Hi Lin, next project. We need a small quadcopter with propeller guards for people who have never flown one, mostly children with a parent nearby. It goes out under our own label and two shop chains' labels, 100,000 a year in all. Each label wants its own look on top without new tools for the big pieces.

It has to sit in our carton tray fully fitted, so 330 x 330 mm and 60 mm tall at most, and 125 g ready to fly. I want six minutes in the air at an average draw of 15 W, with the rotors topping out at 6,000 rpm to keep noise and sting down. It must charge from the USB lead we already ship: a single 3.7 V lithium cell, 0.5 A, two-pin plug at 2.0 mm pitch, full again within an hour and a half. It flies from our 2.4 GHz handset, out to 25 m, and the pilot must be able to see which end is the front.

People will crash it. When it bumps a flat wall, the blades shouldn't touch the wall. It should survive a 1 m drop on to a hard floor, and a jammed propeller has to shut itself down before anything gets hot. Families should be able to replace propellers and guards without opening the body. The battery must need a tool to reach, with no loose screw left over, and the whole thing has to pass EN 71, EN 62115 and ASTM F963. The factory is a plastic toy moulder. Its moulds only open and shut, with no side slides, and the assembly line drives screws and glues but doesn't solder.

## Design

**Slow rotors from one small cell**

Weight comes first. I aim at 97 g and check everything at 110 g, which is what my estimates add up to: 43 g of body mouldings, 20 g of motors, 14 g of battery, 9 g of guards and 24 g for the rest. Each rotor then carries 0.27 N in hover.

Inside 330 mm I can put the shafts 160 mm apart with 126 mm propellers and still have room for guards. Ideal hover power is T x sqrt(T / 2ρA), or 0.8 W per rotor. Propellers of 60 mm would need 2.1 times that, and would have to spin far above 6,000 rpm. Large and slow it is. I estimate 3 mN m per rotor in hover at about 4,500 rpm and 5 mN m at 6,000, both to be tested.

A brushed coreless motor, 8.5 x 20 mm, turns 46,000 rpm at 3.7 V, so it gives about 0.77 mN m per amp. Driving the propeller directly would take 5 / 0.77 = 6.5 A each, close to the 8 A it draws when held. One spur stage, 11 to 69 teeth, gives 6.27 to 1. At 6,000 rpm the motor turns 37,600 rpm and its back-voltage is 3.03 V. The remaining 0.67 V over 0.45 ohm gives 1.5 A, or 7.2 mN m at the rotor before friction, against 5 needed. Below about 3.6 V top speed fades, but hover remains.

Hover needs 3 / 6.27 / 0.77 = 0.62 A per motor, say 0.8 A with friction, so at most 12 W for four. Six minutes at the allowed 15 W is 1.5 Wh. A 0.5 Ah cell holds 1.85 Wh; 0.4 Ah would hold 1.48 and fall short. The 0.5 Ah cell also suits the 0.5 A lead: one hour plus the taper.

**A closed X that opens only one way**

One option is a flat frame with pods clipped on and a loose cover. It leaves the motor leads in the open and gives arms that twist easily. I choose two ABS shells, each moulded with all four arms, meeting flat at z = 24. Together they make closed tubes about 13 mm wide and 11.6 deep at mid-length. Fourteen 1.7 x 5 mm screws go in from below, and small tabs from each shell reach 1.2 mm inside the other to keep the rims in line.

The shells' walls are 0.9 mm. They make up most of the 43 g of body mouldings, so a third more wall would add some 10 g and eat most of the 15 g left under the limit. Holes, wells and ribs all run vertically, so the moulds need no slides. At 100,000 sets a year, injection moulding suits all the plastic pieces.

The hump on top is a separate 1.1 mm canopy in a well, held by two screws from inside. A label changes its look with that one small tool or with print. Two opal slits light the nose only, and a clear lens under each arm shows from below.

**Keeping a 0.3 module mesh true**

The motor stands beside the rotor shaft, 12 mm inboard, and hangs down into the foot. Its length becomes ground clearance, and the craft is 51.3 mm tall. I could seat the motor and bushes in the shells, but then the mesh depends on how two mouldings 186 mm across come together. Instead one acetal carrier holds the motor and both sintered bushes. The mesh tolerates 0.11 mm of centre error either way, and each gearbox can be run before it goes in. The shells clamp the carrier by three spokes.

The standard motor has nothing to key on, so the socket grips it with 0.09 mm of press. Ribs in the foot, 0.3 mm under the motor, stop it being driven out in a hard landing.

The pinion is PA6 and the wheel acetal. With the motor held at 3 A, tooth force is 2.3 mN m / 1.65 mm = 1.4 N. Over a 2 mm face that is about 6 MPa at the wheel's tooth root, against some 20 MPa that acetal bears in fatigue. The pinion's weaker PA6 teeth, and the armature's jolt when a blade stops dead, still have to be worked out and tried. The shaft is headed from stainless wire, with a hexagon on top for the propeller. A clip under the lower bush takes the lift, about 0.44 N per rotor at full throttle.

**Bumps and jams**

A full hoop round each propeller would add some 6 g over the four. I keep only the outward 142 degrees, on three struts, in polypropylene so that it gives instead of snapping. The rail's outside is at radius 69.7 and the blades sweep to 63.1, so a flat wall stays 6.6 mm from the blades. The rail lies 7 to 8 mm below the tips where a wall meets it, so the gap shrinks as the craft leans towards the wall and closes at some 40 degrees.

The propeller pushes on to the hexagon by hand and is held by one M1.6 screw sunk in its hub. The guard has two pegs and one screw. Propeller off, then guard off, and the body stays shut.

A held motor would draw 8 A. Each one therefore has a shunt, by which the controller limits it to 3 A and stops it after 0.3 s, with a 2 A resettable fuse behind that.

**Cell, board and wires**

The 42 x 25 x 8 mm cell lies in the belly, centred 1.7 mm ahead of the rotors' middle. Its door has a catch and a screw that stays captive in the door, as the toy rules ask. A ribbed tray roofs the bay and carries the 32 x 52 mm flight board. The 31 mm aerial, a quarter wave at 2.4 GHz, stands up through a hatch and lies back under the canopy, away from the motor currents.

Each motor's two leads run through three combs in the arm to a keyed plug. LEDs and switch arrive wired to two more plugs, so the line solders nothing. No wire crosses a turning joint.

**Order of work**

Lenses, LEDs and switch are glued into the lower shell. Door, cell, tray and board follow, then the four tested gearboxes and their plugs. The upper shell, with canopy and nose lens already on, closes over them and is screwed from below. Guards and then propellers come last. A replacement cell goes in through the open door. To change a motor you take off the propellers and open the shells; the gearbox then lifts out whole.

**Against the brief**

- Footprint and height: met as drawn, 299.4 x 299.4 mm over the guards and 51.3 mm; the cage has 8.7 mm left above the hubs, to be checked.
- 125 g: 97 g is the aim and 110 g the estimate, at least 116 g once the guards are closed; to be tested on the scales.
- Six minutes at 15 W: holds on paper, but at 125 g hover could draw 12 x 125 / 110 = 13.6 W before the cage takes its share of lift; to be tested with the cage on.
- 6,000 rpm: a full cell could push past it, so the firmware works out each motor's back-voltage from the cell's voltage, the throttle and the shunt's current, and eases off above 3.03 V; to be tested.
- Charging: plug pitch met at 2.0 mm; whether the cell's plug mates with the shipped lead, key and polarity included, has to be checked on a sample; the hour and a half is to be tested.
- 25 m range: to be tested.
- Front visible: lit slits at the nose only; brightness in daylight to be tested. Missed from below, where the four arm lamps look alike: the front or the rear pair must get LEDs of another colour.
- Blades off a flat wall: 6.6 mm clear while the guard keeps its shape, but missed on paper in a bump at 1 m/s. The guard yields at roughly 4 N, by estimate, and a hard knock can bend it into the blade. The current limit then stops that motor. One guard that stops the allowed 125 g from just 1 m/s within 6.6 mm bears 0.125 x 1² / (2 x 0.0066) = 9.5 N on average, so its rail and struts must become stiffer before release, by how much to be worked out and tested.
- 1 m drop: to be tested.
- Jammed propeller: to be tested; it depends on the firmware, with the fuse as backstop.
- Propellers and guards changed from outside: met as drawn, to be tried again with the cage.
- Battery behind a tool, no loose screw: met as drawn, since the screw's 1.6 mm thread can't drop through the door's 1.3 mm hole. The three standards as a whole: missed as drawn, because fingers can reach the blades; to be tested once the cage is on.
- A look per label, straight-opening moulds, no soldering on the line: met.

One weak spot can't stay. Between neighbouring guards there are gaps about 100 mm wide, where a chair leg can reach a blade, and nothing covers the blades from above, so a child's fingers can get there too. Before release each guard must grow into a cage that keeps fingers out and still lets a family change propeller and guard; closing the hoops alone brings the estimate to 116 g, and whether the rest, with the stiffer rails and struts, fits in the 9 g then left, and what lift it costs, has to be worked out. The model doesn't have these changes yet: it still shows the open guards, without the cage or the stiffer rails and struts.

Two others stay open. The pods keep out only coarse dust, so the gears have to be run in sand and hair, and the vents screened if they clog. Both hands of propeller fit every shaft, so a family can fit one wrongly and the craft tips over at take-off. Each hand needs its own hub and shaft end, or at least matching marks on hub and pod; the model has neither.

design.py (build123d, millimetres) builds the pieces and their assembly, and ends with product, the parts list, where each made piece names the folder of its shop programs. Its other words: bodies: what moves as one, the first standing still; joins: how the copies of a body hold; joints: a tree, each at 0 in the pose drawn; after: joints that move first; holds_by: the pair that keeps a setting, or hand, or load; lifted: off the floor for this move; stops: copies that meet at the end of a range; couples: gears, screws, belts and cables; cables: drawn only; order: each copy with the way it comes from, and how far; show: about six seconds of the product at work; comes_out: pulls right out; limbs: a latch, tab or flap that bends as part of its piece; yearly: how many are made in a year; spec: the ratings, loads, sizes and flows of such a product; lead: screwed in along its way; drives: what moves each axis; balances: it walks, flies, swims or balances; tolerances: datums, sizes and fits that matter, by piece. Part 1 of 2:

FILE: design.py
"""Toy quadcopter with propeller guards. The nose points to +y, the craft stands on its four feet."""
import math
from functools import cache

from build123d import *


# ---- Airframe
ROTOR = 80  # each shaft from the middle, along x and y
POD_HEADING = 47  # pods and guards, from the x axis
SEAM = 24  # where the shells meet
WALL = 0.9
DRAFT = 1  # degrees
ROTORS = {"front right": (1, 1), "front left": (-1, 1), "rear left": (-1, -1), "rear right": (1, -1)}
BLADE_ANGLES = {"front right": 5, "front left": 26, "rear left": 128, "rear right": 31}

# Half outlines from tail to nose, as shares of (half width, length); levels: (z, half width, tail y, nose y)
HULL_PLAN = [(0, 0), (0.3, 0.012), (0.59, 0.055), (0.78, 0.14), (0.9, 0.29), (0.96, 0.48), (1, 0.69), (0.965, 0.82), (0.885, 0.92), (0.795, 0.97), (0.62, 0.992), (0.32, 0.999), (0, 1)]
RIM = (SEAM, 21.4, -44.5, 62.5)
DECK_TOP, BELLY_BOTTOM = 38.7, 13.5
DECK = [RIM, (27, 21.3, -44.2, 61.2), (30, 21.1, -43.6, 57.6), (33, 20.8, -42.6, 52), (35.6, 20.3, -41.3, 45.5), (37.6, 19.4, -39.6, 38.8), (DECK_TOP, 17.8, -37, 32)]
BELLY = [RIM, (21.5, 21.2, -43.8, 62.2), (19, 20.8, -42.2, 61.3), (16.7, 20, -39.7, 59.5), (15, 18.9, -36.6, 57), (14, 17.8, -33.8, 54.3), (BELLY_BOTTOM, 16.5, -31, 51.5)]
CANOPY_PLAN = [(0, 0), (0.35, 0.012), (0.68, 0.055), (0.89, 0.14), (0.98, 0.3), (1, 0.5), (0.99, 0.7), (0.93, 0.85), (0.75, 0.945), (0.4, 0.99), (0, 1)]
CANOPY_FOOT = 35.5
CANOPY_WALL = 1.1
CANOPY = [(CANOPY_FOOT, 12.6, -38.8, 42.5), (38.5, 12.5, -37, 39), (41.7, 12.1, -33.2, 33.5), (44.7, 11.3, -27.3, 27), (47, 10.1, -20, 21.5), (48.5, 8.4, -11.5, 17.6), (49.2, 6.4, -3, 15.3)]
WINDSCREEN = [(0, 17.8), (5.3, 19.3), (8.5, 24), (9.2, 29.5), (7.7, 35.5), (4, 38.6), (0, 39.3)]  # half outline, seen from above
WINDSCREEN_RISE = 0.6
CANOPY_SCREWS, CANOPY_CORES = [(0, 29), (0, -25)], (43, 44.2)  # and the z up to which their bosses are cored
HATCH = (21, 48, 2, 8)  # opening under the canopy: width, length, middle y, width of its cross bar
CANOPY_GATE = (12.05, 10)  # under its rim
COWL, COWL_RISE = [(16, 35.5), (20.5, 43.5), (46, 36.2)], 0.8  # the step round the canopy's front: (y, z) seen from the side
BONNET_LIP = (11, 2, 45, 36.3)  # in front of the canopy: length, width, y, top z

# Arms run from their roots on the hull to the motor axes. Rows: (share of the length, half width, top z, bottom z, depth of the flutes beside the ridge)
ARM_ROOTS = {1: (19, 27), -1: (19, -16.5)}
ARM = [(-0.16, 10.4, 35.8, 15, 0), (0, 8.9, 34, 16.2, 0), (0.16, 7.7, 32.5, 17.4, 0.1), (0.32, 6.9, 31.3, 18.3, 0.6), (0.48, 6.5, 30.5, 18.9, 0.8), (0.64, 6.4, 30, 19.2, 0.7), (0.8, 6.7, 29.7, 19.4, 0.4), (0.96, 8, 29.5, 19.5, 0), (1.1, 10.2, 29.3, 19.6, 0)]
ARM_FULLNESS = {1: 2.2, -1: 2.8}  # of the upper and the lower section; 2 is an ellipse
ARM_BLEND = 4  # radius between arm and hull
ARM_SCREWS, ARM_SCREW_RIMS = (0.07, 0.56), (16.6, 18.8)  # and the z down to which their wells' rims stand
TAIL_SCREW = (0, -34)

# Each shell has tabs that reach over the seam, inside the other's wall
TAB_DEPTH, TAB_RISE, TAB_PLAY = 1.4, 1.2, 0.1
ARM_TABS = {1: (ARM[3], ARM[5]), -1: (ARM[2], ARM[4], ARM[6])}  # the rows at which they stand, in the upper and the lower shell
HULL_TABS = {1: (-42.5, 6), -1: (-37, 12, 47.5)}  # y
COMB_HEIGHT, MOTOR_LEAD, BATTERY_LEAD, THIN_LEAD = 2.4, 1, 1.3, 0.6  # leads of AWG 26, 22 and 30
LENS_AT, LENS_LENGTH, LENS_WIDTH, LENS_BOTTOM, LENS_SEAT = 0.31, 16, 6, 18, 20.2
LED_SEAT, LED_HOLE = 24, 3.1  # for a 3 mm (T-1) LED

# Nose lamps: two slits, with an LED under each
SLIT_FROM, SLIT_TO, SLIT_WIDTH = (15.6, 51), (12.9, 57.8), 3
NOSE_SCREW, NOSE_LED_SEAT, BRIDGE_Z, BRIDGE_WIDTH = (0, 54.5), 19.5, 25, 3
NOSE_LEDS = [(sx * (SLIT_FROM[0] + SLIT_TO[0]) / 2, (SLIT_FROM[1] + SLIT_TO[1]) / 2) for sx in (1, -1)]
SKID_LUGS, SKID_PAD, SKID_X, SKID_DROP = (26, -3), (18, 7), 15.6, 1.3  # y of the lugs; y and length of the pad

# ---- Pods: x points outboard from the rotor shaft
MODULE, PINION_TEETH, GEAR_TEETH, BACKLASH = 0.3, 11, 69, 0.08
PINION_SHIFT, GEAR_SHIFT = 0.3, -0.43  # the mesh bears centres that are 0.11 off either way
CENTRES = MODULE * (PINION_TEETH + GEAR_TEETH) / 2
DRUM_R, DRUM_TOP, DRUM_BOTTOM = 12.8, 30.5, 20
LOBE_R, LOBE_TOP, LOBE_VENTS = 7, 31.4, [(-2.1, 4.4), (0, 6.4), (2.1, 4.4)]  # vents: (y, length)
NECK_R, NECK_TOP = 7.2, 33
EAR_X, EAR_R, EAR_TOP, EAR_BOTTOM = 14.4, 2.6, 29.3, 21.4
FOOT_R, FOOT_DRAFT = 5.8, 2
FAIRING = [(4, 0.2), (8, 4.4), (12, 7.9), (16, 10.7), (20.5, 13)]  # (z, how far it reaches outboard of the foot)
VENT_ANGLES, VENT_BOTTOM = (100, 126, 234, 260), 11
SPOKE_ANGLES = (0, 100, 260)  # the carrier's seats; those at the sides stand out of the drum as ribs
DRUM_RIB_D, DRUM_RIB_RISE, DRUM_RIB_ENDS = 2.6, 0.5, {1: 28.8, -1: 22}

# ---- Drive
MOTOR_D, MOTOR_L, MOTOR_SHAFT, MOTOR_E, MOTOR_TOP = 8.5, 20, 1, 5, 25
SOCKET_BOTTOM, MOTOR_GRIP, CARRIER_WALL = 15, 3, 0.8
SPOKE_R, SPOKE_WIDTH, SPOKE_HEIGHT, SPOKE_NIP = 11.7, 1.2, 2.8, 0.04
BUSH_BORE, BUSH_D, BUSH_L, LOWER_BUSH, UPPER_BUSH = 2, 4, 2, 15.5, 24
BUSH_PROUD = 0.3  # both stand out of the carrier, so that gear and clip touch bronze only
END_PLAY = 0.2  # at each end
CLIP_D, CLIP_GROOVE, CLIP_T, CLIP_PLAY = 4, 1.5, 0.4, 0.1  # DIN 6799; the groove is as wide as the thinnest grooving tool
CLIP_Z = LOWER_BUSH - END_PLAY - CLIP_T
SHAFT_BOTTOM, SHAFT_TOP, JOURNAL_D, SEAT_D = 14, 42.5, 1.97, 2.08
SEAT_FROM, HEX_FROM, HEX_AF = 26.4, 30.5, 2.4  # the gear's knurled seat ends at the hexagon that drives the propeller
TAP_DRILL, TAP_DEPTH, DRILL_DEPTH = 1.25, 3.5, 4.4  # M1.6
GEAR_Z, GEAR_FACE, GEAR_HUB_D, SPOKES = 26.6, 2, 4.2, 6
PINION_Z, PINION_FACE, PINION_BORE = 26, 3.3, 0.98
PRESS, BUSH_PRESS, MOTOR_PRESS, GLUE_GAP = 0.08, 0.08, 0.09, 0.2  # on the diameter or width
BORE_BAND, SOCKET_BAND = [-0.035, 0.035], [-0.07, 0.02]  # under and over, of the moulded bores that grip
SHAFT_HOLE = 3.8  # in the upper shell

# ---- Propeller. Rows: (radius, leading y, trailing y, leading z, trailing z, thickness)
HUB_D, HUB_BOTTOM, HUB_TOP, CAP_D, CAP_HEIGHT = 5.4, 34, 51.3, 8, 2.2
HUB_GRIP, HUB_WEB = 3, 1.2  # the close part of its hexagon socket, and the web under its screw
BLADE_ROOT = [(0.5, 3.4, -2.4, 50.6, 50.3, 1.2), (4, 3.7, -3, 50.6, 49.7, 1.3), (8, 3.9, -5.2, 50.6, 47.9, 1.3), (12, 3.9, -8.4, 50.6, 45.3, 1.3), (15.5, 3.9, -11.7, 50.6, 42.6, 1.3)]
BLADE_OUTER = [BLADE_ROOT[-1], (59, 3.2, -6.4, 50.5, 48.2, 0.9), (61.8, 2.3, -5.9, 50.4, 48.5, 0.85), (63, 0.2, -4, 50.1, 49.1, 0.8)]
CAMBER, BLADE_EDGE, BLUNT = 0.06, 0.75, 0.35

# ---- Guard. Rows: (radius, middle z, height)
GUARD_R, RAIL_WIDTH, STRUT_WIDTH, GUARD_HALF_ANGLE = 69.7, 2.1, 2.4, 71
STRUT = [(4, 34.6, 3.1), (16, 35.1, 3.1), (32, 35.9, 2.8), (47, 37.2, 2.5), (56, 39.7, 2.5), (63, 43.6, 3), (68, 46.1, 3.2), (72, 46.6, 3.2)]
GUARD_TILT, GUARD_PIVOT = 4, (0, 0, 34.5)  # the loop hangs lower at its middle than at its ends
COLLAR_R, COLLAR_BORE_R, COLLAR_GAP, COLLAR_WAIST, COLLAR_TOP, COLLAR_SLOPE = 7.9, 3.7, 6.4, 34.2, 37, 12
GUARD_SCREW_X, GUARD_SCREW_SEAT = 5.4, COLLAR_WAIST
HEEL_X, HEEL_LENGTH = 9.3, 3.2
PEGS, PEG_D = [(-1, 4.75), (-1, -4.75)], 2.2

# ---- Battery bay
CELL_L, CELL_W, CELL_T, CELL_REAR = 42, 25, 8, -19.3
FLOOR = BELLY_BOTTOM + WALL
BAY_HALF, BAY_REAR, CELL_ROOM = 14.1, -19.8, 43
HINGE_Y, HINGE_Z, PIN_D, KNUCKLE_WIDTH, CURL, PLAY = 35, 17.5, 2.4, 1.4, 1.3, 0.2
FLANGE_FRONT, FLANGE_REAR = 5.4, 1.8  # heights of the door's stiffening sides
KNUCKLE_R = HINGE_Z - BELLY_BOTTOM
BAY_FRONT = HINGE_Y + KNUCKLE_R + PLAY
DOOR_OPEN = 2 * math.degrees(math.atan2(KNUCKLE_R + PLAY, KNUCKLE_R))
NOTCH_HALF, LATCH_EDGE = 8.3, -25.7  # latch and door screw lie behind the bay's rear wall
LATCH_X, LATCH_WIDTH, LATCH_TOP, LATCH_LEG, LATCH_ROOT, BARB = -4, 7.8, 23.7, 1, 1.4, 0.6
LATCH_PRESSED = 6.2  # degrees
DOOR_SCREW_AT, NUT_Z, NUT_D, NUT_HEIGHT = (4.8, -22.7), 16.5, 2.6, 3  # knurled brass insert nut M1.6 x 3
DOOR_SCREW_L, DOOR_SCREW_NECK, DOOR_SCREW_TRAVEL = 5, (1.2, 3), 2  # neck: diameter, length
PAD, PAD_AT = (8, 12, 2), (0, CELL_REAR + CELL_L / 2)
PAD_SEAT = FLOOR + CELL_T + 0.7 * PAD[2]  # the shut door squeezes it by 30 %
TRAY_HALF, TRAY_TOP, TRAY_RIB = BAY_HALF + 1.3, SEAM + 1, 2
TRAY_SCREWS = [(-9, BAY_FRONT + 2.2), (11, BAY_REAR - 2.2), (BAY_HALF + 2.2, PAD_AT[1]), (-BAY_HALF - 2.2, PAD_AT[1])]
GATE_POST = (BAY_HALF + 1.9, 7.5)  # takes the sprue, and lets the tray in one way only
CONNECTOR_AT, CONNECTOR, CONNECTOR_GRIP, CONNECTOR_OUT = (2.2, 27.2), (8, 4.5, 6.2), 5, 18  # the socket's mouth and body, the plug's grip, how far the lead lets them out
LOOP_R = 4.6  # of the battery leads
SWITCH_AT, SWITCH_L, SWITCH_W, SWITCH_H, SWITCH_TRAVEL, LEVER = (0, 45), 8.5, 3.7, 3.5, 2, (2, 1.5, 2)

# ---- Flight board
BOARD_Z, BOARD_T, BOARD_Y = 28, 0.8, 6.7
BOARD_HALF = [(x, BOARD_Y + y) for x, y in ((7.6, -26.1), (16, -17.7), (16, 17.7), (7.6, 26.1))]
BOARD_TOP = BOARD_Z + BOARD_T
BOARD_SCREWS, BOARD_RESTS = [(0, 20.2), (0, -9.6)], [(sx * 13, y) for sx in (1, -1) for y in (-10, 23)]
PLUG_PITCH, SOCKET_BODY, SOCKET_MOUTH, SOCKET_HOLE = 2.5, (8.2, 7.5, 4.2), 6.7, 1  # JST EH, side entry
MOTOR_SOCKET = (9.2, 15)  # between the pins, from the board's middle
LAMP_PITCH, LAMP_PINS, LAMP_MOUTH = 1, {1: 10, -1: 4}, 25.4  # JST SH, side entry, at the front and the rear edge
BATTERY_PADS, BATTERY_HOLE = [(1.7, 24.5), (-1.7, 24.5)], 1.3  # plus, minus
AERIAL_PAD, AERIAL_HOLE = (3.6, 16), 0.7

# ---- Screws. For plastics: (thread, length, head, head height)
SHELL_SCREW, SMALL_SCREW = (1.7, 5, 3.2, 1.4), (1.4, 4, 2.7, 1.15)  # a longer small one would reach through the tray to the cell
M16, PROPELLER_SCREW_L = (1.6, 0.35, 3.2, 1.3), 4  # pan head: thread, pitch, head, head height
SHELL_PILOT, SHELL_CLEAR, SMALL_PILOT, SMALL_CLEAR = 1.35, 1.9, 1.1, 1.6
BOSS_D, WELL_D, SCREW_SEAT, SPIGOT = 3.6, 3.5, 22.9, 0.9  # each upper boss stands this deep in the lower one
ARM_CORES, HULL_CORES = (32.2, 29.2), (30.5, 32.2)  # the z up to which the bosses are cored, against sink marks

UP = (Align.CENTER, Align.CENTER, Align.MIN)
DOWN = (Align.CENTER, Align.CENTER, Align.MAX)


# ---------------------------------------------------------------- places
def heading(sx, sy, angle):
    return math.degrees(math.atan2(sy * math.sin(math.radians(angle)), sx * math.cos(math.radians(angle))))


def pod_place(sx, sy):
    return Location((sx * ROTOR, sy * ROTOR, 0), (0, 0, heading(sx, sy, POD_HEADING)))


def arm_line(sx, sy):
    """The arm's root, and the way from there to the motor's axis."""
    root = Vector(sx * ARM_ROOTS[sy][0], ARM_ROOTS[sy][1])
    return root, (pod_place(sx, sy) * Pos(-CENTRES, 0)).position - root


def arm_place(sx, sy, share):
    root, way = arm_line(sx, sy)
    return Location(root + way * share, (0, 0, math.degrees(math.atan2(way.Y, way.X))))


def socket_place(sx, sy):
    return Location((sx * MOTOR_SOCKET[0], BOARD_Y + sy * MOTOR_SOCKET[1], BOARD_TOP), (0, 0, heading(sx, sy, 45)))


def lamp_socket_place(sy):
    return Location((0, BOARD_Y + sy * LAMP_MOUTH, BOARD_TOP), (0, 0, 90 * sy))


def on_arms(*shares):
    return [arm_place(sx, sy, share) for sx, sy in ROTORS.values() for share in shares]


PODS = [pod_place(*corner) for corner in ROTORS.values()]
BOSSES = [*on_arms(*ARM_SCREWS), Pos(*NOSE_SCREW), Pos(*TAIL_SCREW)]
EARS = [pod * Pos(EAR_X, 0) for pod in PODS]
SOCKETS = [socket_place(*corner) for corner in ROTORS.values()]


# ---------------------------------------------------------------- shapes that several pieces use
def level(z):
    return Plane.XY.offset(z)


def post(d, tip, root, draft=DRAFT):
    """A drafted boss or core pin on the z axis, d across at its tip."""
    wide = d / 2 + abs(root - tip) * math.tan(math.radians(draft))
    return Solid.make_cone(d / 2, wide, abs(root - tip), Plane((0, 0, tip), x_dir=(1, 0, 0), z_dir=(0, 0, root - tip)))


def pilot(d, tip, mouth, draft=0.6):
    """The core pin of a screw boss that opens downward, d across in the middle of the screw's thread."""
    return post(d - 2 * (tip - mouth - 2) * math.tan(math.radians(draft)), tip, mouth - 1, draft)


def rib(length, width, tip, root, draft=DRAFT):
    """A drafted rib or core blade, length x width at its tip."""
    grow = 2 * abs(root - tip) * math.tan(math.radians(draft))
    return Solid.make_loft([Wire.make_rect(length, width, level(tip)), Wire.make_rect(length + grow, width + grow, level(root))], ruled=True)


def slot(length, width, tip, root, draft=DRAFT):
    """The same with round ends."""
    grow = 2 * abs(root - tip) * math.tan(math.radians(draft))
    with BuildPart() as shape:
        for z, more in ((tip, 0), (root, grow)):
            with BuildSketch(level(z)):
                SlotOverall(length + more, width + more)
        loft(ruled=True)
    return shape.part


def hexagon(af, tip, root, draft=DRAFT):
    """A hexagonal core pin, af across the flats at its tip."""
    grow = 2 * abs(root - tip) * math.tan(math.radians(draft))
    with BuildPart() as shape:
        for z, more in ((tip, 0), (root, grow)):
            with BuildSketch(level(z)):
                RegularPolygon((af + more) / 2, 6, major_radius=False)
        loft(ruled=True)
    return shape.part


def puck(r, top, edge, draft=2, base=SEAM):
    """A drum that stands on the seam and ends at top, above or below it, with a rounded edge."""
    with BuildPart() as shape:
        add(post(2 * (r - abs(top - base) * math.tan(math.radians(draft))), top, base, draft))
        fillet(shape.faces().sort_by(Axis.Z)[-1 if top > base else 0].edges(), edge)
    return shape.part


def at(places, shape):
    return [(place if isinstance(place, Location) else Pos(*place)) * shape for place in places]


def ring_of(plan, z, half, tail, nose):
    right = [Vector(across * half, tail + along * (nose - tail), z) for across, along in plan]
    return right + [Vector(-p.X, p.Y, z) for p in right[-2:0:-1]]


def closed_curve(points, spacing=None):
    spacing = spacing or points
    steps = [0.0]
    for a, b in zip(spacing, spacing[1:] + spacing[:1]):
        steps.append(steps[-1] + math.sqrt((b - a).length))
    return Wire([Edge.make_spline(points, periodic=True, parameters=steps)])


def hull(plan, levels, wall=0):
    """A smooth body through level outlines, from its open rim to its flat crown; with a wall, the room inside it."""
    rings = [ring_of(plan, *row) for row in levels]
    side, last, curves = math.copysign(1, levels[-1][0] - levels[0][0]), len(rings) - 1, []
    for k, ring in enumerate(rings):
        rises = [b - a for a, b in zip(rings[max(k - 1, 0)], rings[min(k + 1, last)])]
        normals = [(ring[(j + 1) % len(ring)] - ring[j - 1]).cross(rise * side).normalized() for j, rise in enumerate(rises)]
        drop = wall * (0 if k == 0 else 1 if k == last else sum(abs(n.Z) for n in normals) / len(ring))
        points = [p - Vector(n.X, n.Y) * ((wall - drop * abs(n.Z)) / (1 - n.Z**2)) - Vector(0, 0, side * drop) for p, n in zip(ring, normals)]
        curves.append(closed_curve(points, rings[0]))
    return Solid.make_loft(curves)


def canopy_outline(grow, low, high):
    """The canopy's foot with its cowl, as a prism."""
    z, half, tail, nose = CANOPY[0]
    plain, wide = (Face(closed_curve(ring_of(CANOPY_PLAN, low, half + more, tail - more, nose + more))) for more in (grow, grow + COWL_RISE))
    with BuildPart() as prism:
        extrude(wide, amount=high - low, dir=(0, 0, 1))
        split(bisect_by=Plane((0, COWL[0][0] - grow, 0), z_dir=(0, 1, 0)))
        extrude(plain, amount=high - low, dir=(0, 0, 1))
    return prism.part


@cache
def arm(sy, side, wall=0):
    """The upper (side 1) or lower half of an arm along x; with a wall, the room inside it."""
    length, power, base = arm_line(1, sy)[1].length, 2 / ARM_FULLNESS[side], SEAM - side * 0.5
    sections = []
    for share, half, top, bottom, flute in ARM:
        high, points = abs((top if side > 0 else bottom) - base), []
        for angle in (0, 11, 26, 45, 66, 90, 114, 135, 154, 169, 180) if side > 0 else (0, 11, 30, 57, 90, 123, 150, 169, 180):
            c, s = math.cos(math.radians(angle)), abs(math.sin(math.radians(angle))) ** power * (0 < angle < 180)
            inset = wall + flute * (angle in (45, 135))
            points.append(Vector(share * length, (half - inset - 0.04 * high * s) * math.copysign(abs(c) ** power, c), base + side * (high - inset) * s))
        ways = [Vector(0, -0.04, way * side) * high * math.sin(math.radians(11)) ** power for way in (1, -1)]
        sections.append(Wire([Edge.make_spline(points, ways, parameters=list(range(len(points))), scale=False), Edge.make_line(points[-1], points[0])]))
    return Solid.make_loft(sections).split(level(SEAM), Keep.TOP if side > 0 else Keep.BOTTOM)


def arms(side, wall=0):
    return [arm_place(sx, sy, 0) * arm(sy, side, wall) for sx, sy in ROTORS.values()]


def cross(body, side, wall=0):
    """A half of the hull with its four arms blended in; with a wall, the room inside it."""
    with BuildPart() as shape:
        add(body)
        add(arms(side, wall))
        fillet([e for e in shape.edges() if e.length > 20 and abs(e.center().Z - SEAM) > 1 and 10 < abs(e.center().X) < 30 and not e.is_closed], ARM_BLEND + wall)
    return shape.part


def foot(wall=0):
    """The motor cup with the fairing that rises from it to the drum."""

    def outline(z, reach):
        across = 2 * (FOOT_R - wall + z * math.tan(math.radians(FOOT_DRAFT)))
        reach = max(reach - 0.4 * wall, 0.1)
        with BuildSketch(level(z)) as sketch:
            with Locations((reach / 2 - CENTRES, 0)):
                SlotOverall(across + reach, across)
        return sketch.sketch

    rows = [(z + 0.4 * wall, reach + 0.4 * wall * (k > 0)) for k, (z, reach) in enumerate(FAIRING)]
    with BuildPart() as cup:
        loft([outline(wall, rows[0][1]), outline(*rows[0])], ruled=True)
        if not wall:
            fillet(cup.faces().sort_by(Axis.Z)[0].edges(), 0.8)
        loft([outline(*row) for row in rows])
        loft([outline(*rows[-1]), outline(SEAM, rows[-1][1])], ruled=True)
    return cup.part


def drum_ribs(side):
    shape = puck(DRUM_RIB_D / 2, DRUM_RIB_ENDS[side], 0.25)
    return [Rot(0, 0, angle) * Pos(DRUM_R + DRUM_RIB_RISE - DRUM_RIB_D / 2, 0) * shape for angle in SPOKE_ANGLES[1:]]


def at_spokes(r, shape):
    return [Rot(0, 0, angle) * Pos(r, 0) * shape for angle in SPOKE_ANGLES]


@cache
def tab_places(side):
    """Spots on the inner edge of a shell's rim, with x pointing out through the wall."""
    places = [arm * Rot(0, 0, turn) * Pos(row[1] - WALL, 0) for row in ARM_TABS[side] for arm in on_arms(row[0]) for turn in (90, -90)]
    rim = closed_curve(ring_of(HULL_PLAN, *RIM)).edge()
    for y in HULL_TABS[side]:
        along = min((k / 1000 for k in range(500)), key=lambda t: abs((rim @ t).Y - y))
        spot, way = rim @ along, rim % along
        places += [Location((sx * spot.X, spot.Y, 0), (0, 0, math.degrees(math.atan2(-way.X, sx * way.Y)))) * Pos(-WALL, 0) for sx in (1, -1)]
    return places


def tab_roots(side):
    return at(tab_places(side), Pos(0.25 - TAB_DEPTH / 2, 0) * rib(TAB_DEPTH + 0.5, WALL, SEAM, DECK_TOP if side > 0 else BELLY_BOTTOM, 0.6))


def tab_tips(side):
    """They lean away from the other shell's wall, which leads it in."""
    with BuildPart() as tip:
        for z, inner, outer, width in ((SEAM, TAB_DEPTH, TAB_PLAY, WALL), (SEAM - side * TAB_RISE, TAB_DEPTH - 0.05, TAB_PLAY + 0.45, WALL - 0.1)):
            with BuildSketch(level(z)), Locations((-outer, 0)):
                Rectangle(inner - outer, width, align=(Align.MAX, Align.CENTER))
        loft(ruled=True)
    return at(tab_places(side), tip.part)


def lead_slot(row):
    """How far from an arm's middle the motor's leads lie in its comb."""
    return row[1] - WALL - TAB_DEPTH - (MOTOR_LEAD + 0.1) / 2


def slits(grow, low, high):
    """The prisms of both nose lamps."""
    a, b = Vector(SLIT_FROM), Vector(SLIT_TO)
    shape = slot((b - a).length + SLIT_WIDTH + grow, SLIT_WIDTH + grow, high, low, 0.6)
    return [Location((sx * (a.X + b.X) / 2, (a.Y + b.Y) / 2, 0), (0, 0, math.degrees(math.atan2(b.Y - a.Y, sx * (b.X - a.X))))) * shape for sx in (1, -1)]


# ---------------------------------------------------------------- upper shell
@cache
def deck():
    return hull(HULL_PLAN, DECK)


@cache
def upper_skin():
    with BuildPart() as pod:
        add(puck(DRUM_R, DRUM_TOP, 1.6))
        add(Pos(-CENTRES, 0) * puck(LOBE_R, LOBE_TOP, 2.2))
        add(puck(NECK_R + 0.3, NECK_TOP, 0.4))
        add(Pos(EAR_X, 0) * puck(EAR_R, EAR_TOP, 1.2))
        add(drum_ribs(1))
    with BuildPart() as skin:
        add(cross(deck(), 1))
        add(at(PODS, pod.part))
        add(Pos(0, BONNET_LIP[2]) * slot(*BONNET_LIP[:2], BONNET_LIP[3], CANOPY_FOOT - 1, 10))
        add(canopy_outline(0.15, CANOPY_FOOT, DECK_TOP + 1), mode=Mode.SUBTRACT)  # the well of the canopy
        add(Pos(0, HATCH[2]) * post(3.4, DECK_TOP, CANOPY_FOOT - 0.1, 3))  # stub of the sprue
    return skin.part


@cache
def upper_room():
    """The inside, less its bosses and ribs"""
    with BuildPart() as pod:
        add(puck(DRUM_R - WALL, DRUM_TOP - WALL, 0.6))
        add(Pos(-CENTRES, 0) * puck(LOBE_R - WALL, LOBE_TOP - WALL, 1.2))
        add(puck(NECK_R + 0.3 - WALL, NECK_TOP - WALL, 0.3))
        add(Pos(GUARD_SCREW_X, 0) * post(3.1, DRUM_TOP - WALL - 0.2, NECK_TOP), mode=Mode.SUBTRACT)
    with BuildPart() as room:
        add(cross(hull(HULL_PLAN, DECK, WALL), 1, WALL))
        add(at(PODS, pod.part))
        clamps = at_spokes(SPOKE_R, rib(1.4, SPOKE_WIDTH, SEAM + SPOKE_HEIGHT / 2 - SPOKE_NIP, DRUM_TOP, 0.6))  # press the carrier into its seats
        add([place * clamp for place in PODS for clamp in clamps], mode=Mode.SUBTRACT)
        add(canopy_outline(0.15 + WALL, CANOPY_FOOT - WALL, DECK_TOP), mode=Mode.SUBTRACT)
        add(Pos(0, HATCH[2]) * rib(2 * CANOPY[0][1], HATCH[3] - 2, CANOPY_FOOT - 1.6, CANOPY_FOOT, 10), mode=Mode.SUBTRACT)  # leads the melt from the sprue
        add(at(BOSSES, post(BOSS_D, SEAM, DECK_TOP)), mode=Mode.SUBTRACT)
        add(Pos(*NOSE_SCREW) * rib(BOSS_D + 2, 0.7, BRIDGE_Z + WALL, DECK_TOP, 0.6), mode=Mode.SUBTRACT)  # the nose lens's stop
        add(at(on_arms(ARM_TABS[1][1][0]), rib(0.8, 16, SEAM + 3, DECK_TOP)), mode=Mode.SUBTRACT)
        add(tab_roots(1), mode=Mode.SUBTRACT)
    return room.part


@cache
def upper_pins():
    """Holes and windows, as the core's pins form them."""
    with BuildPart() as shaft_hole:
        add(post(SHAFT_HOLE, NECK_TOP + 1, NECK_TOP - WALL - 0.2))
        add(post(SHAFT_HOLE, NECK_TOP - WALL + 0.4, NECK_TOP - WALL - 0.2, 45))
    pod = [shaft_hole.part, Pos(GUARD_SCREW_X, 0) * post(SMALL_PILOT, NECK_TOP + 1, SEAM + 4, 0.1)]
    pod += [Pos(-CENTRES - 0.4, y) * slot(length, 1, LOBE_TOP + 0.5, LOBE_TOP - 1.6) for y, length in LOBE_VENTS]
    pod += at(PEGS, post(PEG_D + 0.1, NECK_TOP + 1, SEAM + 7, 0.1))
    with BuildPart() as hatch:
        with BuildSketch(level(CANOPY_FOOT - 2)):
            with Locations((0, HATCH[2])):
                RectangleRounded(*HATCH[:2], 5)
                Rectangle(HATCH[0], HATCH[3], mode=Mode.SUBTRACT)
            with Locations((CANOPY_GATE[0] - 1, CANOPY_GATE[1])):
                Rectangle(3, 2.4)  # room for the canopy's gate mark
        extrude(amount=3)
    return [
        *[place * pin for place in PODS for pin in pod],
        *[place * pilot(SHELL_PILOT, top, SEAM) for place, top in zip(BOSSES + EARS, [*ARM_CORES * 4, *HULL_CORES, *[EAR_TOP - WALL] * 4])],
        *at(CANOPY_SCREWS, post(SMALL_CLEAR, CANOPY_FOOT + 1, CANOPY_FOOT - 2)),
        hatch.part,
        *slits(GLUE_GAP, BRIDGE_Z - 0.5, DECK_TOP),
    ]


def make_upper_shell():
    with BuildPart() as shell:
        add(upper_skin())
        add(upper_room(), mode=Mode.SUBTRACT)
        add(upper_pins(), mode=Mode.SUBTRACT)
        add(tab_tips(1))
    return shell.part


# ---------------------------------------------------------------- lower shell
@cache
def lower_skin():
    with BuildPart() as pod:
        add(puck(DRUM_R, DRUM_BOTTOM, 1.6))
        add(foot())
        add(Pos(EAR_X, 0) * puck(EAR_R, EAR_BOTTOM, 0.2))
        add(drum_ribs(-1))
    with BuildPart() as skin:
        add(cross(hull(HULL_PLAN, BELLY), -1))
        add(at(PODS, pod.part))
        for x in (SKID_X, -SKID_X):  # lugs under the belly
            add(at([(x, y) for y in SKID_LUGS], post(2.2, BELLY_BOTTOM - SKID_DROP, FLOOR, 5)))
            add(Pos(x, SKID_PAD[0]) * rib(2, SKID_PAD[1], BELLY_BOTTOM - SKID_DROP, FLOOR, 5))
        add([rim for share, z in zip(ARM_SCREWS, ARM_SCREW_RIMS) for rim in at(on_arms(share), post(WELL_D + 1.5, z, z + 2))])
        add(at(BOSSES + EARS, post(WELL_D, SCREW_SEAT, BELLY_BOTTOM - 1, 0.6)), mode=Mode.SUBTRACT)  # screw wells
    return skin.part


def bay(grow, low, high, draft):
    with BuildPart() as shape:
        with BuildSketch(level(low)):
            with Locations((0, (BAY_FRONT + BAY_REAR) / 2)):
                RectangleRounded(2 * (BAY_HALF + grow), BAY_FRONT - BAY_REAR + 2 * grow, PLAY + grow)
        extrude(amount=high - low, taper=draft)
    return shape.part


@cache
def lower_room():
    """The inside, less its bosses, ribs and the walls of the battery bay"""
    with BuildPart() as pod:
        add(puck(DRUM_R - WALL, DRUM_BOTTOM + WALL, 0.6))
        add(foot(WALL))
        cradle = [Pos(-CENTRES, 0) * Rot(0, 0, angle) * Pos(MOTOR_D / 2 + 0.5, 0) for angle in (70, 180, 290)]
        add(at(cradle, rib(3, WALL, MOTOR_TOP - MOTOR_L - 0.3, 0)), mode=Mode.SUBTRACT)  # keep the motor in its socket in a hard landing
    with BuildPart() as fork:  # seats a spoke of the carrier, and opens upward to lead it in
        add(rib(2.2, SPOKE_WIDTH + 2.2, SEAM, DRUM_BOTTOM + 0.3))
        add(rib(3, SPOKE_WIDTH + 0.1, SEAM - SPOKE_HEIGHT / 2, SEAM + 1, 8), mode=Mode.SUBTRACT)
    with BuildPart() as room:
        add(cross(hull(HULL_PLAN, BELLY, WALL), -1, WALL))
        add(at(PODS, pod.part))
        add([place * seat for place in PODS for seat in at_spokes(SPOKE_R - 0.4, fork.part)], mode=Mode.SUBTRACT)
        add(bay(WALL + 0.2, BELLY_BOTTOM, SEAM, 0.6), mode=Mode.SUBTRACT)
        add(at(BOSSES, post(WELL_D + 2 * WALL - 0.1, SEAM, BELLY_BOTTOM, 0.6)), mode=Mode.SUBTRACT)
        add(at([*TRAY_SCREWS, GATE_POST], post(3.2, SEAM, BELLY_BOTTOM, 0.6)), mode=Mode.SUBTRACT)
        add(tab_roots(-1), mode=Mode.SUBTRACT)
        for row in ARM_TABS[-1]:  # combs: a cross rib, and a finger that holds the motor's leads against a tab, under the seam
            add(at(on_arms(row[0]), rib(0.8, 2 * row[1], row[3] + COMB_HEIGHT, BELLY_BOTTOM, 0.6)), mode=Mode.SUBTRACT)
            fingers = [arm_place(sx, sy, row[0]) * Pos(0, sx * sy * (lead_slot(row) - MOTOR_LEAD - 0.1)) for sx, sy in ROTORS.values()]
            add(at(fingers, rib(WALL, 1, SEAM, BELLY_BOTTOM, 0.6)), mode=Mode.SUBTRACT)
        with BuildPart(mode=Mode.PRIVATE) as stand:  # of a nose LED, open toward the middle for its leads
            add(post(4.8, NOSE_LED_SEAT, BELLY_BOTTOM, 0.6))
            add(post(LED_HOLE, NOSE_LED_SEAT - 3.2, SEAM), mode=Mode.SUBTRACT)
            add(Pos(-2, 0) * rib(3, 2, NOSE_LED_SEAT - 3.2, SEAM), mode=Mode.SUBTRACT)
        add([Location(spot, turn) * stand.part for spot, turn in zip(NOSE_LEDS, (0, 180))], mode=Mode.SUBTRACT)
        add(at(on_arms(LENS_AT), slot(LENS_LENGTH + 2.2, LENS_WIDTH + 2.2, LENS_SEAT, BELLY_BOTTOM)), mode=Mode.SUBTRACT)
        add(Pos(*SWITCH_AT) * rib(SWITCH_L + 2, SWITCH_W + 2, FLOOR + 2.8, BELLY_BOTTOM), mode=Mode.SUBTRACT)
    return room.part


@cache
def lower_pins():
    """Holes and windows, as the core's pins form them."""
    vents = [Pos(-CENTRES, 0) * Rot(0, 0, angle) * Pos(FOOT_R - 0.4, 0) * rib(2.4, 1, VENT_BOTTOM, SEAM, 0.6) for angle in VENT_ANGLES]
    return [
        *[place * vent for place in PODS for vent in vents],
        *at(BOSSES + EARS, post(SHELL_CLEAR, SCREW_SEAT - 1, SEAM + 1)),
        *at(TRAY_SCREWS, post(SMALL_PILOT, TRAY_TOP - SMALL_SCREW[1] - 0.8, SEAM + 1, 0.1)),
        *at(on_arms(LENS_AT), slot(LENS_LENGTH + GLUE_GAP, LENS_WIDTH + GLUE_GAP, LENS_BOTTOM - 1.5, LENS_SEAT + 0.5, 0)),
        bay(0, BELLY_BOTTOM - 0.1, SEAM + 1, -0.6),
        Pos(0, (LATCH_EDGE + BAY_REAR + 1) / 2) * rib(2 * NOTCH_HALF, BAY_REAR + 1 - LATCH_EDGE, BELLY_BOTTOM - 0.1, SEAM + 1, 0.6),
        *at([(BAY_HALF + 0.5, HINGE_Y), (-BAY_HALF - 0.5, HINGE_Y)], rib(2.4, PIN_D + PLAY, HINGE_Z - (PIN_D + PLAY) / 2, SEAM + 1, 0.6)),
        Pos(*SWITCH_AT) * rib(SWITCH_L + GLUE_GAP, SWITCH_W + GLUE_GAP, FLOOR, FLOOR + 3.5, 0),
        Pos(*SWITCH_AT) * rib(LEVER[0] + SWITCH_TRAVEL + 1, LEVER[1] + 1, BELLY_BOTTOM - 0.5, FLOOR + 1),
    ]


@cache
def lower_tips():
    """What stands above the seam: tabs, the sprue's post, and collars that take the upper shell's bosses"""
    with BuildPart() as collar:
        add(post(WELL_D + 2 * WALL - 0.2, SEAM + SPIGOT, SEAM))
        add(post(BOSS_D + 2 * TAB_PLAY, SEAM, SEAM + SPIGOT, 10), mode=Mode.SUBTRACT)
    return [*tab_tips(-1), *at(BOSSES, collar.part), Pos(*GATE_POST) * post(3.1, SEAM + TAB_RISE, SEAM)]


def make_lower_shell():
    with BuildPart() as shell:
        add(lower_skin())
        add(lower_room(), mode=Mode.SUBTRACT)
        add(lower_pins(), mode=Mode.SUBTRACT)
        add(lower_tips())
    return shell.part


# ---------------------------------------------------------------- canopy, lenses, door and tray
@cache
def canopy_skin():
    hump = hull(CANOPY_PLAN, CANOPY)
    right = [Vector(x, y, CANOPY_FOOT + 1) for x, y in WINDSCREEN]
    outline = Face(closed_curve(right + [Vector(-p.X, p.Y, p.Z) for p in right[-2:0:-1]]))
    with BuildPart() as windscreen:
        extrude(outline, amount=20, dir=(0, 0, 1))
        add(Pos(0, 0, WINDSCREEN_RISE) * hump, mode=Mode.INTERSECT)
    with BuildPart() as cowl:
        with BuildSketch(Plane.YZ):
            Polygon(COWL[0], (COWL[0][0] - 0.5, CANOPY_FOOT - 1), (COWL[-1][0], CANOPY_FOOT - 1), *COWL[:0:-1], align=None)
        extrude(amount=20, both=True)
        add(hull(CANOPY_PLAN, [(z, half + COWL_RISE, tail - COWL_RISE, nose + COWL_RISE) for z, half, tail, nose in CANOPY]), mode=Mode.INTERSECT)
    with BuildPart() as skin:
        add(hump)
        add(windscreen.part)
        add(cowl.part)
    return skin.part


@cache
def canopy_room():
    with BuildPart() as room:
        add(hull(CANOPY_PLAN, CANOPY, CANOPY_WALL))
        add(at(CANOPY_SCREWS, post(3.2, CANOPY_FOOT, CANOPY[-1][0])), mode=Mode.SUBTRACT)
        add([Pos(*spot) * pilot(SMALL_PILOT, top, CANOPY_FOOT) for spot, top in zip(CANOPY_SCREWS, CANOPY_CORES)])
    return room.part


def make_canopy():
    with BuildPart() as canopy:
        add(canopy_skin())
        add(canopy_room(), mode=Mode.SUBTRACT)
    return canopy.part


def make_arm_lens():
    with BuildPart() as lens:
        with BuildSketch(level(LENS_BOTTOM)):
            SlotOverall(LENS_LENGTH, LENS_WIDTH)
        extrude(amount=LENS_SEAT - LENS_BOTTOM)
        fillet(lens.faces().sort_by(Axis.Z)[0].edges(), 0.6)
        with BuildSketch(level(LENS_SEAT)):
            SlotOverall(LENS_LENGTH + 1.6, LENS_WIDTH + 1.6)
        extrude(amount=0.9)
        add(slot(LENS_LENGTH - 2, LENS_WIDTH - 2, LENS_BOTTOM + 0.9, LENS_SEAT + 1), mode=Mode.SUBTRACT)
        add(post(4.8, LED_SEAT, LENS_BOTTOM + 0.5))
        with Locations((0, 0, LED_SEAT)):
            Hole(LED_HOLE / 2, 4.6)
    return lens.part


def make_nose_lens():
    """Two hollow windows, each open to the LED under it."""
    with BuildPart() as hollows:
        add(slits(-1.7, BRIDGE_Z - 1, DECK_TOP))
        add(hull(HULL_PLAN, DECK, WALL), mode=Mode.INTERSECT)
    with BuildPart() as lens:
        add(slits(0, BRIDGE_Z, DECK_TOP))
        add(deck(), mode=Mode.INTERSECT)
        with BuildSketch(level(BRIDGE_Z)), Locations(NOSE_SCREW):  # the bridge between them
            Rectangle(2 * NOSE_LEDS[0][0], BRIDGE_WIDTH)
            Circle(BOSS_D / 2 + 1.4)
            Circle(BOSS_D / 2 + 0.15, mode=Mode.SUBTRACT)
        extrude(amount=WALL)
        add(hollows.part, mode=Mode.SUBTRACT)
    return lens.part


def latch_outline():
    """The door's springy catch, seen from the side: up from the door behind the bay's rear wall, over, and down past the barb to the finger tab."""
    face, outer, t = BAY_REAR - 0.3, LATCH_EDGE + PLAY, LATCH_LEG
    inner = face - LATCH_ROOT
    root = [(face + 1, BELLY_BOTTOM), (face + 1, FLOOR), (face, FLOOR)]
    top = [(face - 0.3, LATCH_TOP - 0.7), (face - 1, LATCH_TOP), (outer + 1.1, LATCH_TOP)]
    barb = [(outer + 0.4, FLOOR + 3.6), (LATCH_EDGE - BARB, FLOOR + 0.9), (LATCH_EDGE - BARB, FLOOR + 0.12), (outer, FLOOR + 0.12)]  # the gap lets it swing
    tab = [(outer, BELLY_BOTTOM - 1), (outer + t + 0.1, BELLY_BOTTOM - 1)]
    gap = [(outer + t + 1.1, LATCH_TOP - 1.1), (inner - 0.2, LATCH_TOP - 1.1), (inner, FLOOR), (inner + 0.1, BELLY_BOTTOM)]
    return [*root, *top, *barb, *tab, *gap]


def make_battery_door():
    half = BAY_HALF - PLAY
    with BuildPart() as latch:
        with BuildSketch(Plane.YZ):
            Polygon(*latch_outline(), align=None)
        extrude(amount=LATCH_WIDTH + 1, both=True)
        add(Pos(LATCH_X, BAY_REAR) * rib(LATCH_WIDTH - 0.3, 20, SEAM, BELLY_BOTTOM - 1, 0.7), mode=Mode.INTERSECT)
    with BuildPart() as flange:
        with BuildSketch(Plane.YZ):
            front, rear = HINGE_Y - PIN_D / 2, BAY_REAR + 2
            Polygon((rear, FLOOR - 0.3), (front, FLOOR - 0.3), (front, FLOOR + FLANGE_FRONT - 0.1), (rear + 0.5, FLOOR + FLANGE_REAR), align=None)
        extrude(amount=WALL, both=True)
        add(rib(WALL, 80, FLOOR + FLANGE_FRONT, BELLY_BOTTOM, 0.7), mode=Mode.INTERSECT)
    with BuildPart() as door:
        with BuildSketch(level(BELLY_BOTTOM)) as plate:
            with Locations((0, BAY_REAR + PLAY)):
                Rectangle(2 * half, HINGE_Y - BAY_REAR - PLAY, align=(Align.CENTER, Align.MIN))
            fillet(plate.vertices().group_by(Axis.Y)[0], 1)
            with Locations(DOOR_SCREW_AT):  # the ear; the screw's thread is driven through its hole, and then keeps it captive
                with Locations((0, 1)):
                    RectangleRounded(2 * (NOTCH_HALF - PLAY - DOOR_SCREW_AT[0]), 2 * (DOOR_SCREW_AT[1] + 1 - LATCH_EDGE - PLAY), 1)
                Circle(DOOR_SCREW_NECK[0] / 2 + 0.05, mode=Mode.SUBTRACT)
            with Locations(PAD_AT), GridLocations(12, 6, 2, 6):
                SlotOverall(8, 2, mode=Mode.SUBTRACT)  # vents
        extrude(amount=WALL)
        with BuildSketch(Plane.YZ):  # the edge curls round the hinge
            with Locations((HINGE_Y, HINGE_Z)):
                Circle(KNUCKLE_R)
                Circle(KNUCKLE_R - CURL, mode=Mode.SUBTRACT)
                Rectangle(KNUCKLE_R, KNUCKLE_R, align=(Align.MIN, Align.MAX), mode=Mode.INTERSECT)
        extrude(amount=half - KNUCKLE_WIDTH, both=True)
        for sx in (1, -1):
            with BuildSketch(Plane.YZ.offset(sx * half)):
                with Locations((HINGE_Y, HINGE_Z)):
                    Circle(KNUCKLE_R)
                with Locations((HINGE_Y - PIN_D, FLOOR + FLANGE_FRONT)):
                    Rectangle(10, 10, align=(Align.MIN, Align.MAX), mode=Mode.INTERSECT)
            extrude(amount=-sx * KNUCKLE_WIDTH)
        add(at([(half - 0.55, 0), (0.55 - half, 0)], flange.part))
        with Locations(*[Location((sx * (half + 0.6), HINGE_Y, HINGE_Z), (0, 90, 0)) for sx in (1, -1)]):
            Cylinder(PIN_D / 2, 2)
        add(latch.part)
    return door.part


def make_board_tray():
    top, pad_y = TRAY_TOP, PAD_AT[1]
    with BuildPart() as tray:
        with BuildSketch(level(SEAM)):
            with Locations((0, (BAY_FRONT + BAY_REAR) / 2)):
                RectangleRounded(2 * TRAY_HALF, BAY_FRONT - BAY_REAR + 2, 2)
            with Locations(((DOOR_SCREW_AT[0] + TRAY_SCREWS[1][0]) / 2 - 0.2, BAY_REAR - 2.4)):
                RectangleRounded(12.4, 7.6, 2.5)  # ties the nut's leg to the rear screw
            with Locations(*TRAY_SCREWS):
                Circle(2.2)
                Circle(SMALL_CLEAR / 2, mode=Mode.SUBTRACT)
            with Locations(GATE_POST):
                Circle(1.8, mode=Mode.SUBTRACT)
            with Locations((0, pad_y)), GridLocations(14, 26, 2, 2):
                RectangleRounded(8, 12, 1.5, mode=Mode.SUBTRACT)
            with Locations((0, HINGE_Y - 0.5)):
                RectangleRounded(20, 5.6, 1.5, mode=Mode.SUBTRACT)  # lets the battery socket through
            with Locations(*[(x, y + 4.5) for x, y in BATTERY_PADS]):
                SlotOverall(9 + BATTERY_LEAD, BATTERY_LEAD, rotation=90, mode=Mode.SUBTRACT)  # grip its leads
        extrude(amount=top - SEAM)
        edge = TRAY_HALF - 2.1
        add(at([(sx * edge, (BAY_FRONT + BAY_REAR) / 2) for sx in (1, -1)], rib(1, BAY_FRONT - BAY_REAR - 2, top + TRAY_RIB, top)))
        add(at([(0, pad_y + sy * 2.4) for sy in (1, -1)], rib(2 * edge, 1, top + TRAY_RIB, top)))  # carry the cell's push to the side screws
        add(Pos(*PAD_AT) * rib(PAD[0] + 1, PAD[1] + 1, PAD_SEAT, SEAM))
        add(at(BOARD_SCREWS, post(3.2, BOARD_Z, top)))
        add(at(BOARD_RESTS, post(1.8, BOARD_Z, top)))
        add(at(BOARD_SCREWS, post(SMALL_PILOT, SEAM - 1, BOARD_Z + 1, 0.1)), mode=Mode.SUBTRACT)
        add(at([(BAY_HALF + 0.6, HINGE_Y), (-BAY_HALF - 0.6, HINGE_Y)], rib(1.1, PIN_D - 0.1, HINGE_Z + (PIN_D + PLAY) / 2, SEAM, 0.6)))  # keep the door's pins down
        add(at([(x, BAY_REAR + CELL_ROOM + 0.5) for x in (10, -10)], rib(4, 1, SEAM - 4, SEAM)))  # end stops of the cell
        add(at([(sx * (CELL_W / 2 + 0.95), y) for sx in (1, -1) for y in (CELL_REAR + 5, CELL_REAR + CELL_L - 5)], rib(0.9, 3, SEAM - 3.5, SEAM, 0.6)))  # and its side guides
        over = FLOOR + CONNECTOR[2] - 0.9  # the stowed connector lies between two saddles, clear of the cell and the hinge
        for x, way in ((CONNECTOR_AT[0] - CONNECTOR[0], -1), (CONNECTOR_AT[0] + CONNECTOR_GRIP, 1)):
            add(Pos(x + way * 0.9, CONNECTOR_AT[1]) * rib(1, CONNECTOR[1] + 2.8, over, SEAM, 0.6))
            add(at([(x - way * 0.1, CONNECTOR_AT[1] + sy * (CONNECTOR[1] / 2 + 0.9)) for sy in (1, -1)], rib(2, 1, over, SEAM, 0.6)))
        mouth = NUT_Z + NUT_HEIGHT  # the nut is heat-set from above on to a shoulder, which takes the screw's pull; its knurl takes the driver's push
        seat = [post(NUT_D, NUT_Z, mouth, 0.1), post(NUT_D, mouth, mouth + 0.4, 45), post(NUT_D + 0.8, mouth + 0.4, top + 1, 0.6)]
        leg = [post(5.3, FLOOR, SEAM, 0.6), *seat, post(M16[0] + 0.4, NUT_Z + 0.5, FLOOR - 1)]
        add(at([DOOR_SCREW_AT], leg[0]))  # the door shuts on this leg, which holds its screw's nut
        add([Pos(*DOOR_SCREW_AT) * core for core in leg[1:]], mode=Mode.SUBTRACT)
    return tray.part


def make_foam_pad():
    with BuildPart() as pad:
        with BuildSketch():
            RectangleRounded(*PAD[:2], 1)
        extrude(amount=PAD[2])
    return pad.part


def make_flight_board():
    with BuildPart() as board:
        with BuildSketch():
            Polygon(*BOARD_HALF, *[(-x, y) for x, y in BOARD_HALF[::-1]], align=None)
            with Locations(*BOARD_SCREWS):
                Circle(SMALL_CLEAR / 2, mode=Mode.SUBTRACT)
            with Locations(*[tuple((place * Pos(0, side * PLUG_PITCH / 2)).position)[:2] for place in SOCKETS for side in (1, -1)]):
                Circle(SOCKET_HOLE / 2, mode=Mode.SUBTRACT)
            with Locations(*BATTERY_PADS):
                Circle(BATTERY_HOLE / 2, mode=Mode.SUBTRACT)
            with Locations(AERIAL_PAD):
                Circle(AERIAL_HOLE / 2, mode=Mode.SUBTRACT)
        extrude(amount=BOARD_T)
    return board.part

# ---------------------------------------------------------------- drive
def make_drive_carrier():
    """The gearbox's frame: it holds the motor and both bushes, so it alone sets the mesh."""
    top, tube_bottom, tube_top = MOTOR_TOP + CARRIER_WALL, LOWER_BUSH + BUSH_PROUD, UPPER_BUSH + BUSH_L - BUSH_PROUD
    seat = BUSH_D - BUSH_PRESS
    with BuildPart() as carrier:
        with BuildSketch(level(SEAM - SPOKE_HEIGHT / 2)), Locations(*[Rot(0, 0, angle) for angle in SPOKE_ANGLES]):
            Rectangle(SPOKE_R, SPOKE_WIDTH, align=(Align.MIN, Align.CENTER))
        extrude(amount=SPOKE_HEIGHT)
        for x, d, bottom, high in ((-CENTRES, MOTOR_D + 2 * CARRIER_WALL, SOCKET_BOTTOM, top), (0, BUSH_D + 2 * CARRIER_WALL, tube_bottom, tube_top)):
            below = post(d, bottom, SEAM, 0.6)
            add(Pos(x, 0) * below)
            with Locations((x, 0, SEAM)):
                Cylinder(below.bounding_box().max.X, high - SEAM, align=UP)
        web = Pos(1 - CENTRES / 2, 0) * rib(CENTRES / 2, WALL, tube_bottom + 1, SEAM, 0.6)
        add(web)
        extrude(web.faces().sort_by(Axis.Z)[-1], amount=SPOKE_HEIGHT / 2)
        with Locations((-CENTRES, 0, MOTOR_TOP)):
            Cylinder((MOTOR_D - MOTOR_PRESS) / 2, MOTOR_GRIP, align=DOWN, mode=Mode.SUBTRACT)  # for an 8.5 x 20 coreless motor
            Cylinder(2.2, 4, mode=Mode.SUBTRACT)
        add(Pos(-CENTRES, 0) * post(MOTOR_D - MOTOR_PRESS, MOTOR_TOP - MOTOR_GRIP, SOCKET_BOTTOM - 1, 0.55), mode=Mode.SUBTRACT)
        add(Pos(-CENTRES, 0) * post(MOTOR_D, SOCKET_BOTTOM + 0.5, SOCKET_BOTTOM - 0.1, 25), mode=Mode.SUBTRACT)
        with Locations((0, 0, LOWER_BUSH), (0, 0, UPPER_BUSH)):
            Cylinder(seat / 2, BUSH_L, align=UP, mode=Mode.SUBTRACT)
        add([post(seat, mouth + way * 0.3, mouth - way * 0.1, 25) for mouth, way in ((tube_bottom, 1), (tube_top, -1))], mode=Mode.SUBTRACT)
        add(post(BUSH_D - 0.8, UPPER_BUSH + 0.5, LOWER_BUSH + 1, 0.6), mode=Mode.SUBTRACT)
    return carrier.part


def teeth(count, shift, thinned=0):
    """The outline of a 20 degree involute wheel, with a tooth on +x."""
    pitch, pressure = MODULE * count / 2, math.radians(20)
    base, tip, root = pitch * math.cos(pressure), pitch + MODULE * (1 + shift), pitch - MODULE * (1.25 - shift)
    start = max(base, root)

    def flank(r, side, k):
        roll = math.acos(min(base / r, 1))
        half = (math.pi / 2 + 2 * shift * math.tan(pressure) - thinned / MODULE) / count + math.tan(pressure) - pressure - math.tan(roll) + roll
        angle = 2 * math.pi * k / count + side * half
        return r * math.cos(angle), r * math.sin(angle)

    with BuildSketch() as wheel:
        with BuildLine():
            for k in range(count):
                for side in (-1, 1):
                    ThreePointArc(*[flank(r, side, k) for r in (start, (start + tip) / 2, tip)])
                    if root < base:
                        Line(flank(root, side, k), flank(base, side, k))
                Line(flank(tip, -1, k), flank(tip, 1, k))
                Line(flank(root, 1, k), flank(root, -1, k + 1))
        make_face()
    return wheel.sketch


def make_spur_gear():
    rim = MODULE * GEAR_TEETH / 2 - 1.4
    with BuildPart() as gear:
        extrude(level(GEAR_Z) * teeth(GEAR_TEETH, GEAR_SHIFT, BACKLASH), amount=GEAR_FACE)
        with Locations((0, 0, GEAR_Z)):
            Hole(rim)
        with BuildSketch(level(GEAR_Z + 0.4)):
            with PolarLocations(rim / 2 + 0.5, SPOKES):
                Rectangle(rim - 0.6, 1.1)
        extrude(amount=GEAR_FACE - 0.8)
        add(post(GEAR_HUB_D - 0.5, UPPER_BUSH + BUSH_L + END_PLAY, GEAR_Z + 1))  # rests on the upper bush
        add(post(GEAR_HUB_D, HEX_FROM, GEAR_Z + 0.4))
        with Locations((0, 0, HEX_FROM)):
            Hole((SEAT_D - PRESS) / 2)
        chamfer(gear.faces().sort_by(Axis.Z)[-1].inner_wires()[0].edges(), 0.1)
    return gear.part


def make_pinion():
    with BuildPart() as pinion:
        extrude(teeth(PINION_TEETH, PINION_SHIFT), amount=PINION_FACE)
        Hole(PINION_BORE / 2)
        chamfer(pinion.faces().sort_by(Axis.Z)[0].inner_wires()[0].edges(), 0.15)
    return pinion.part


def shaft_profile(journal, head):
    """(radius, z) from the bottom: the journal, the gear's seat, and the round from which the hexagon is formed."""
    r, seat = journal / 2, SEAT_D / 2
    rows = [(0, SHAFT_BOTTOM), (r - 0.2, SHAFT_BOTTOM), (r, SHAFT_BOTTOM + 0.3), (r, SEAT_FROM - 0.1), (seat, SEAT_FROM), (seat, HEX_FROM), (head / 2, HEX_FROM), (head / 2, SHAFT_TOP - 0.5), (HEX_AF / 2 - 0.05, SHAFT_TOP), (0, SHAFT_TOP)]
    return [(radius, z - SHAFT_BOTTOM) for radius, z in rows]


def make_rotor_shaft():
    length = SHAFT_TOP - SHAFT_BOTTOM
    with BuildPart() as shaft:
        with BuildSketch(Plane.XZ):  # the knurl is drawn smooth, at its crests
            Polygon(*shaft_profile(JOURNAL_D, 1.2 * HEX_AF), align=None)
            with Locations((CLIP_GROOVE / 2, CLIP_Z - CLIP_PLAY - SHAFT_BOTTOM)):
                Rectangle(1, CLIP_T + CLIP_PLAY, align=Align.MIN, mode=Mode.SUBTRACT)
        revolve(axis=Axis.Z)
        add(hexagon(HEX_AF, -1, length + 1, 0), mode=Mode.INTERSECT)
        with Locations((0, 0, length)):
            Hole(M16[0] / 2, TAP_DEPTH)
            Hole(TAP_DRILL / 2, DRILL_DEPTH)
    return shaft.part


def camber_line(row):
    """Leading edge, middle and trailing edge of a blade's section."""
    x, lead_y, trail_y, lead_z, trail_z, _ = row
    lead, trail = Vector(x, lead_y, lead_z), Vector(x, trail_y, trail_z)
    return lead, (lead + trail) / 2 + Vector(0, 0, CAMBER * (lead - trail).length * min(x / 15, 1)), trail


def blade_section(row):
    lead, middle, trail = camber_line(row)
    top, under = ([p + Vector(0, 0, side * t / 2) for p, t in ((lead, BLADE_EDGE), (middle, row[5]), (trail, BLADE_EDGE))] for side in (1, -1))
    back = (trail - lead).normalized() * BLUNT  # breaks both sharp corners
    top[0], under[2] = top[0] + back, under[2] - back
    tail, nose = (Wire.make_polygon(points, close=False).edges() for points in ((top[2], trail, under[2]), (under[0], lead, top[0])))
    return Wire([Edge.make_spline(top), *tail, Edge.make_spline(under[::-1]), *nose])


@cache
def make_propeller_ccw():
    with BuildPart() as blade:
        loft([Face(blade_section(row)) for row in BLADE_ROOT])
        loft([Face(blade_section(row)) for row in BLADE_OUTER], ruled=True)
    with BuildPart() as propeller:
        with Locations((0, 0, HUB_TOP)):
            Cylinder(CAP_D / 2, CAP_HEIGHT, align=DOWN)
        fillet(propeller.edges().group_by(Axis.Z)[-1], 0.25)
        add(post(HUB_D - 0.2, HUB_BOTTOM, HUB_TOP - 1, 0.6))
        with PolarLocations(0, 2):
            add(blade.part)
        add(hexagon(HEX_AF, SHAFT_TOP, SHAFT_TOP - HUB_GRIP, 0), mode=Mode.SUBTRACT)  # size for size: it pushes on by hand
        add(hexagon(HEX_AF, SHAFT_TOP - HUB_GRIP, HUB_BOTTOM - 1, 0.55), mode=Mode.SUBTRACT)
        add(hexagon(HEX_AF, HUB_BOTTOM + 0.7, HUB_BOTTOM - 0.1, 30), mode=Mode.SUBTRACT)
        add(post(WELL_D, SHAFT_TOP + HUB_WEB, HUB_TOP + 1, 0.55), mode=Mode.SUBTRACT)  # the screw lies deep in the hub
        with Locations((0, 0, HUB_TOP)):
            Hole(M16[0] / 2 + 0.1, HUB_TOP - SHAFT_TOP + 0.5)
    return propeller.part


def make_propeller_cw():
    with BuildPart() as propeller:
        add(mirror(make_propeller_ccw(), Plane.XZ, mode=Mode.PRIVATE))
    return propeller.part
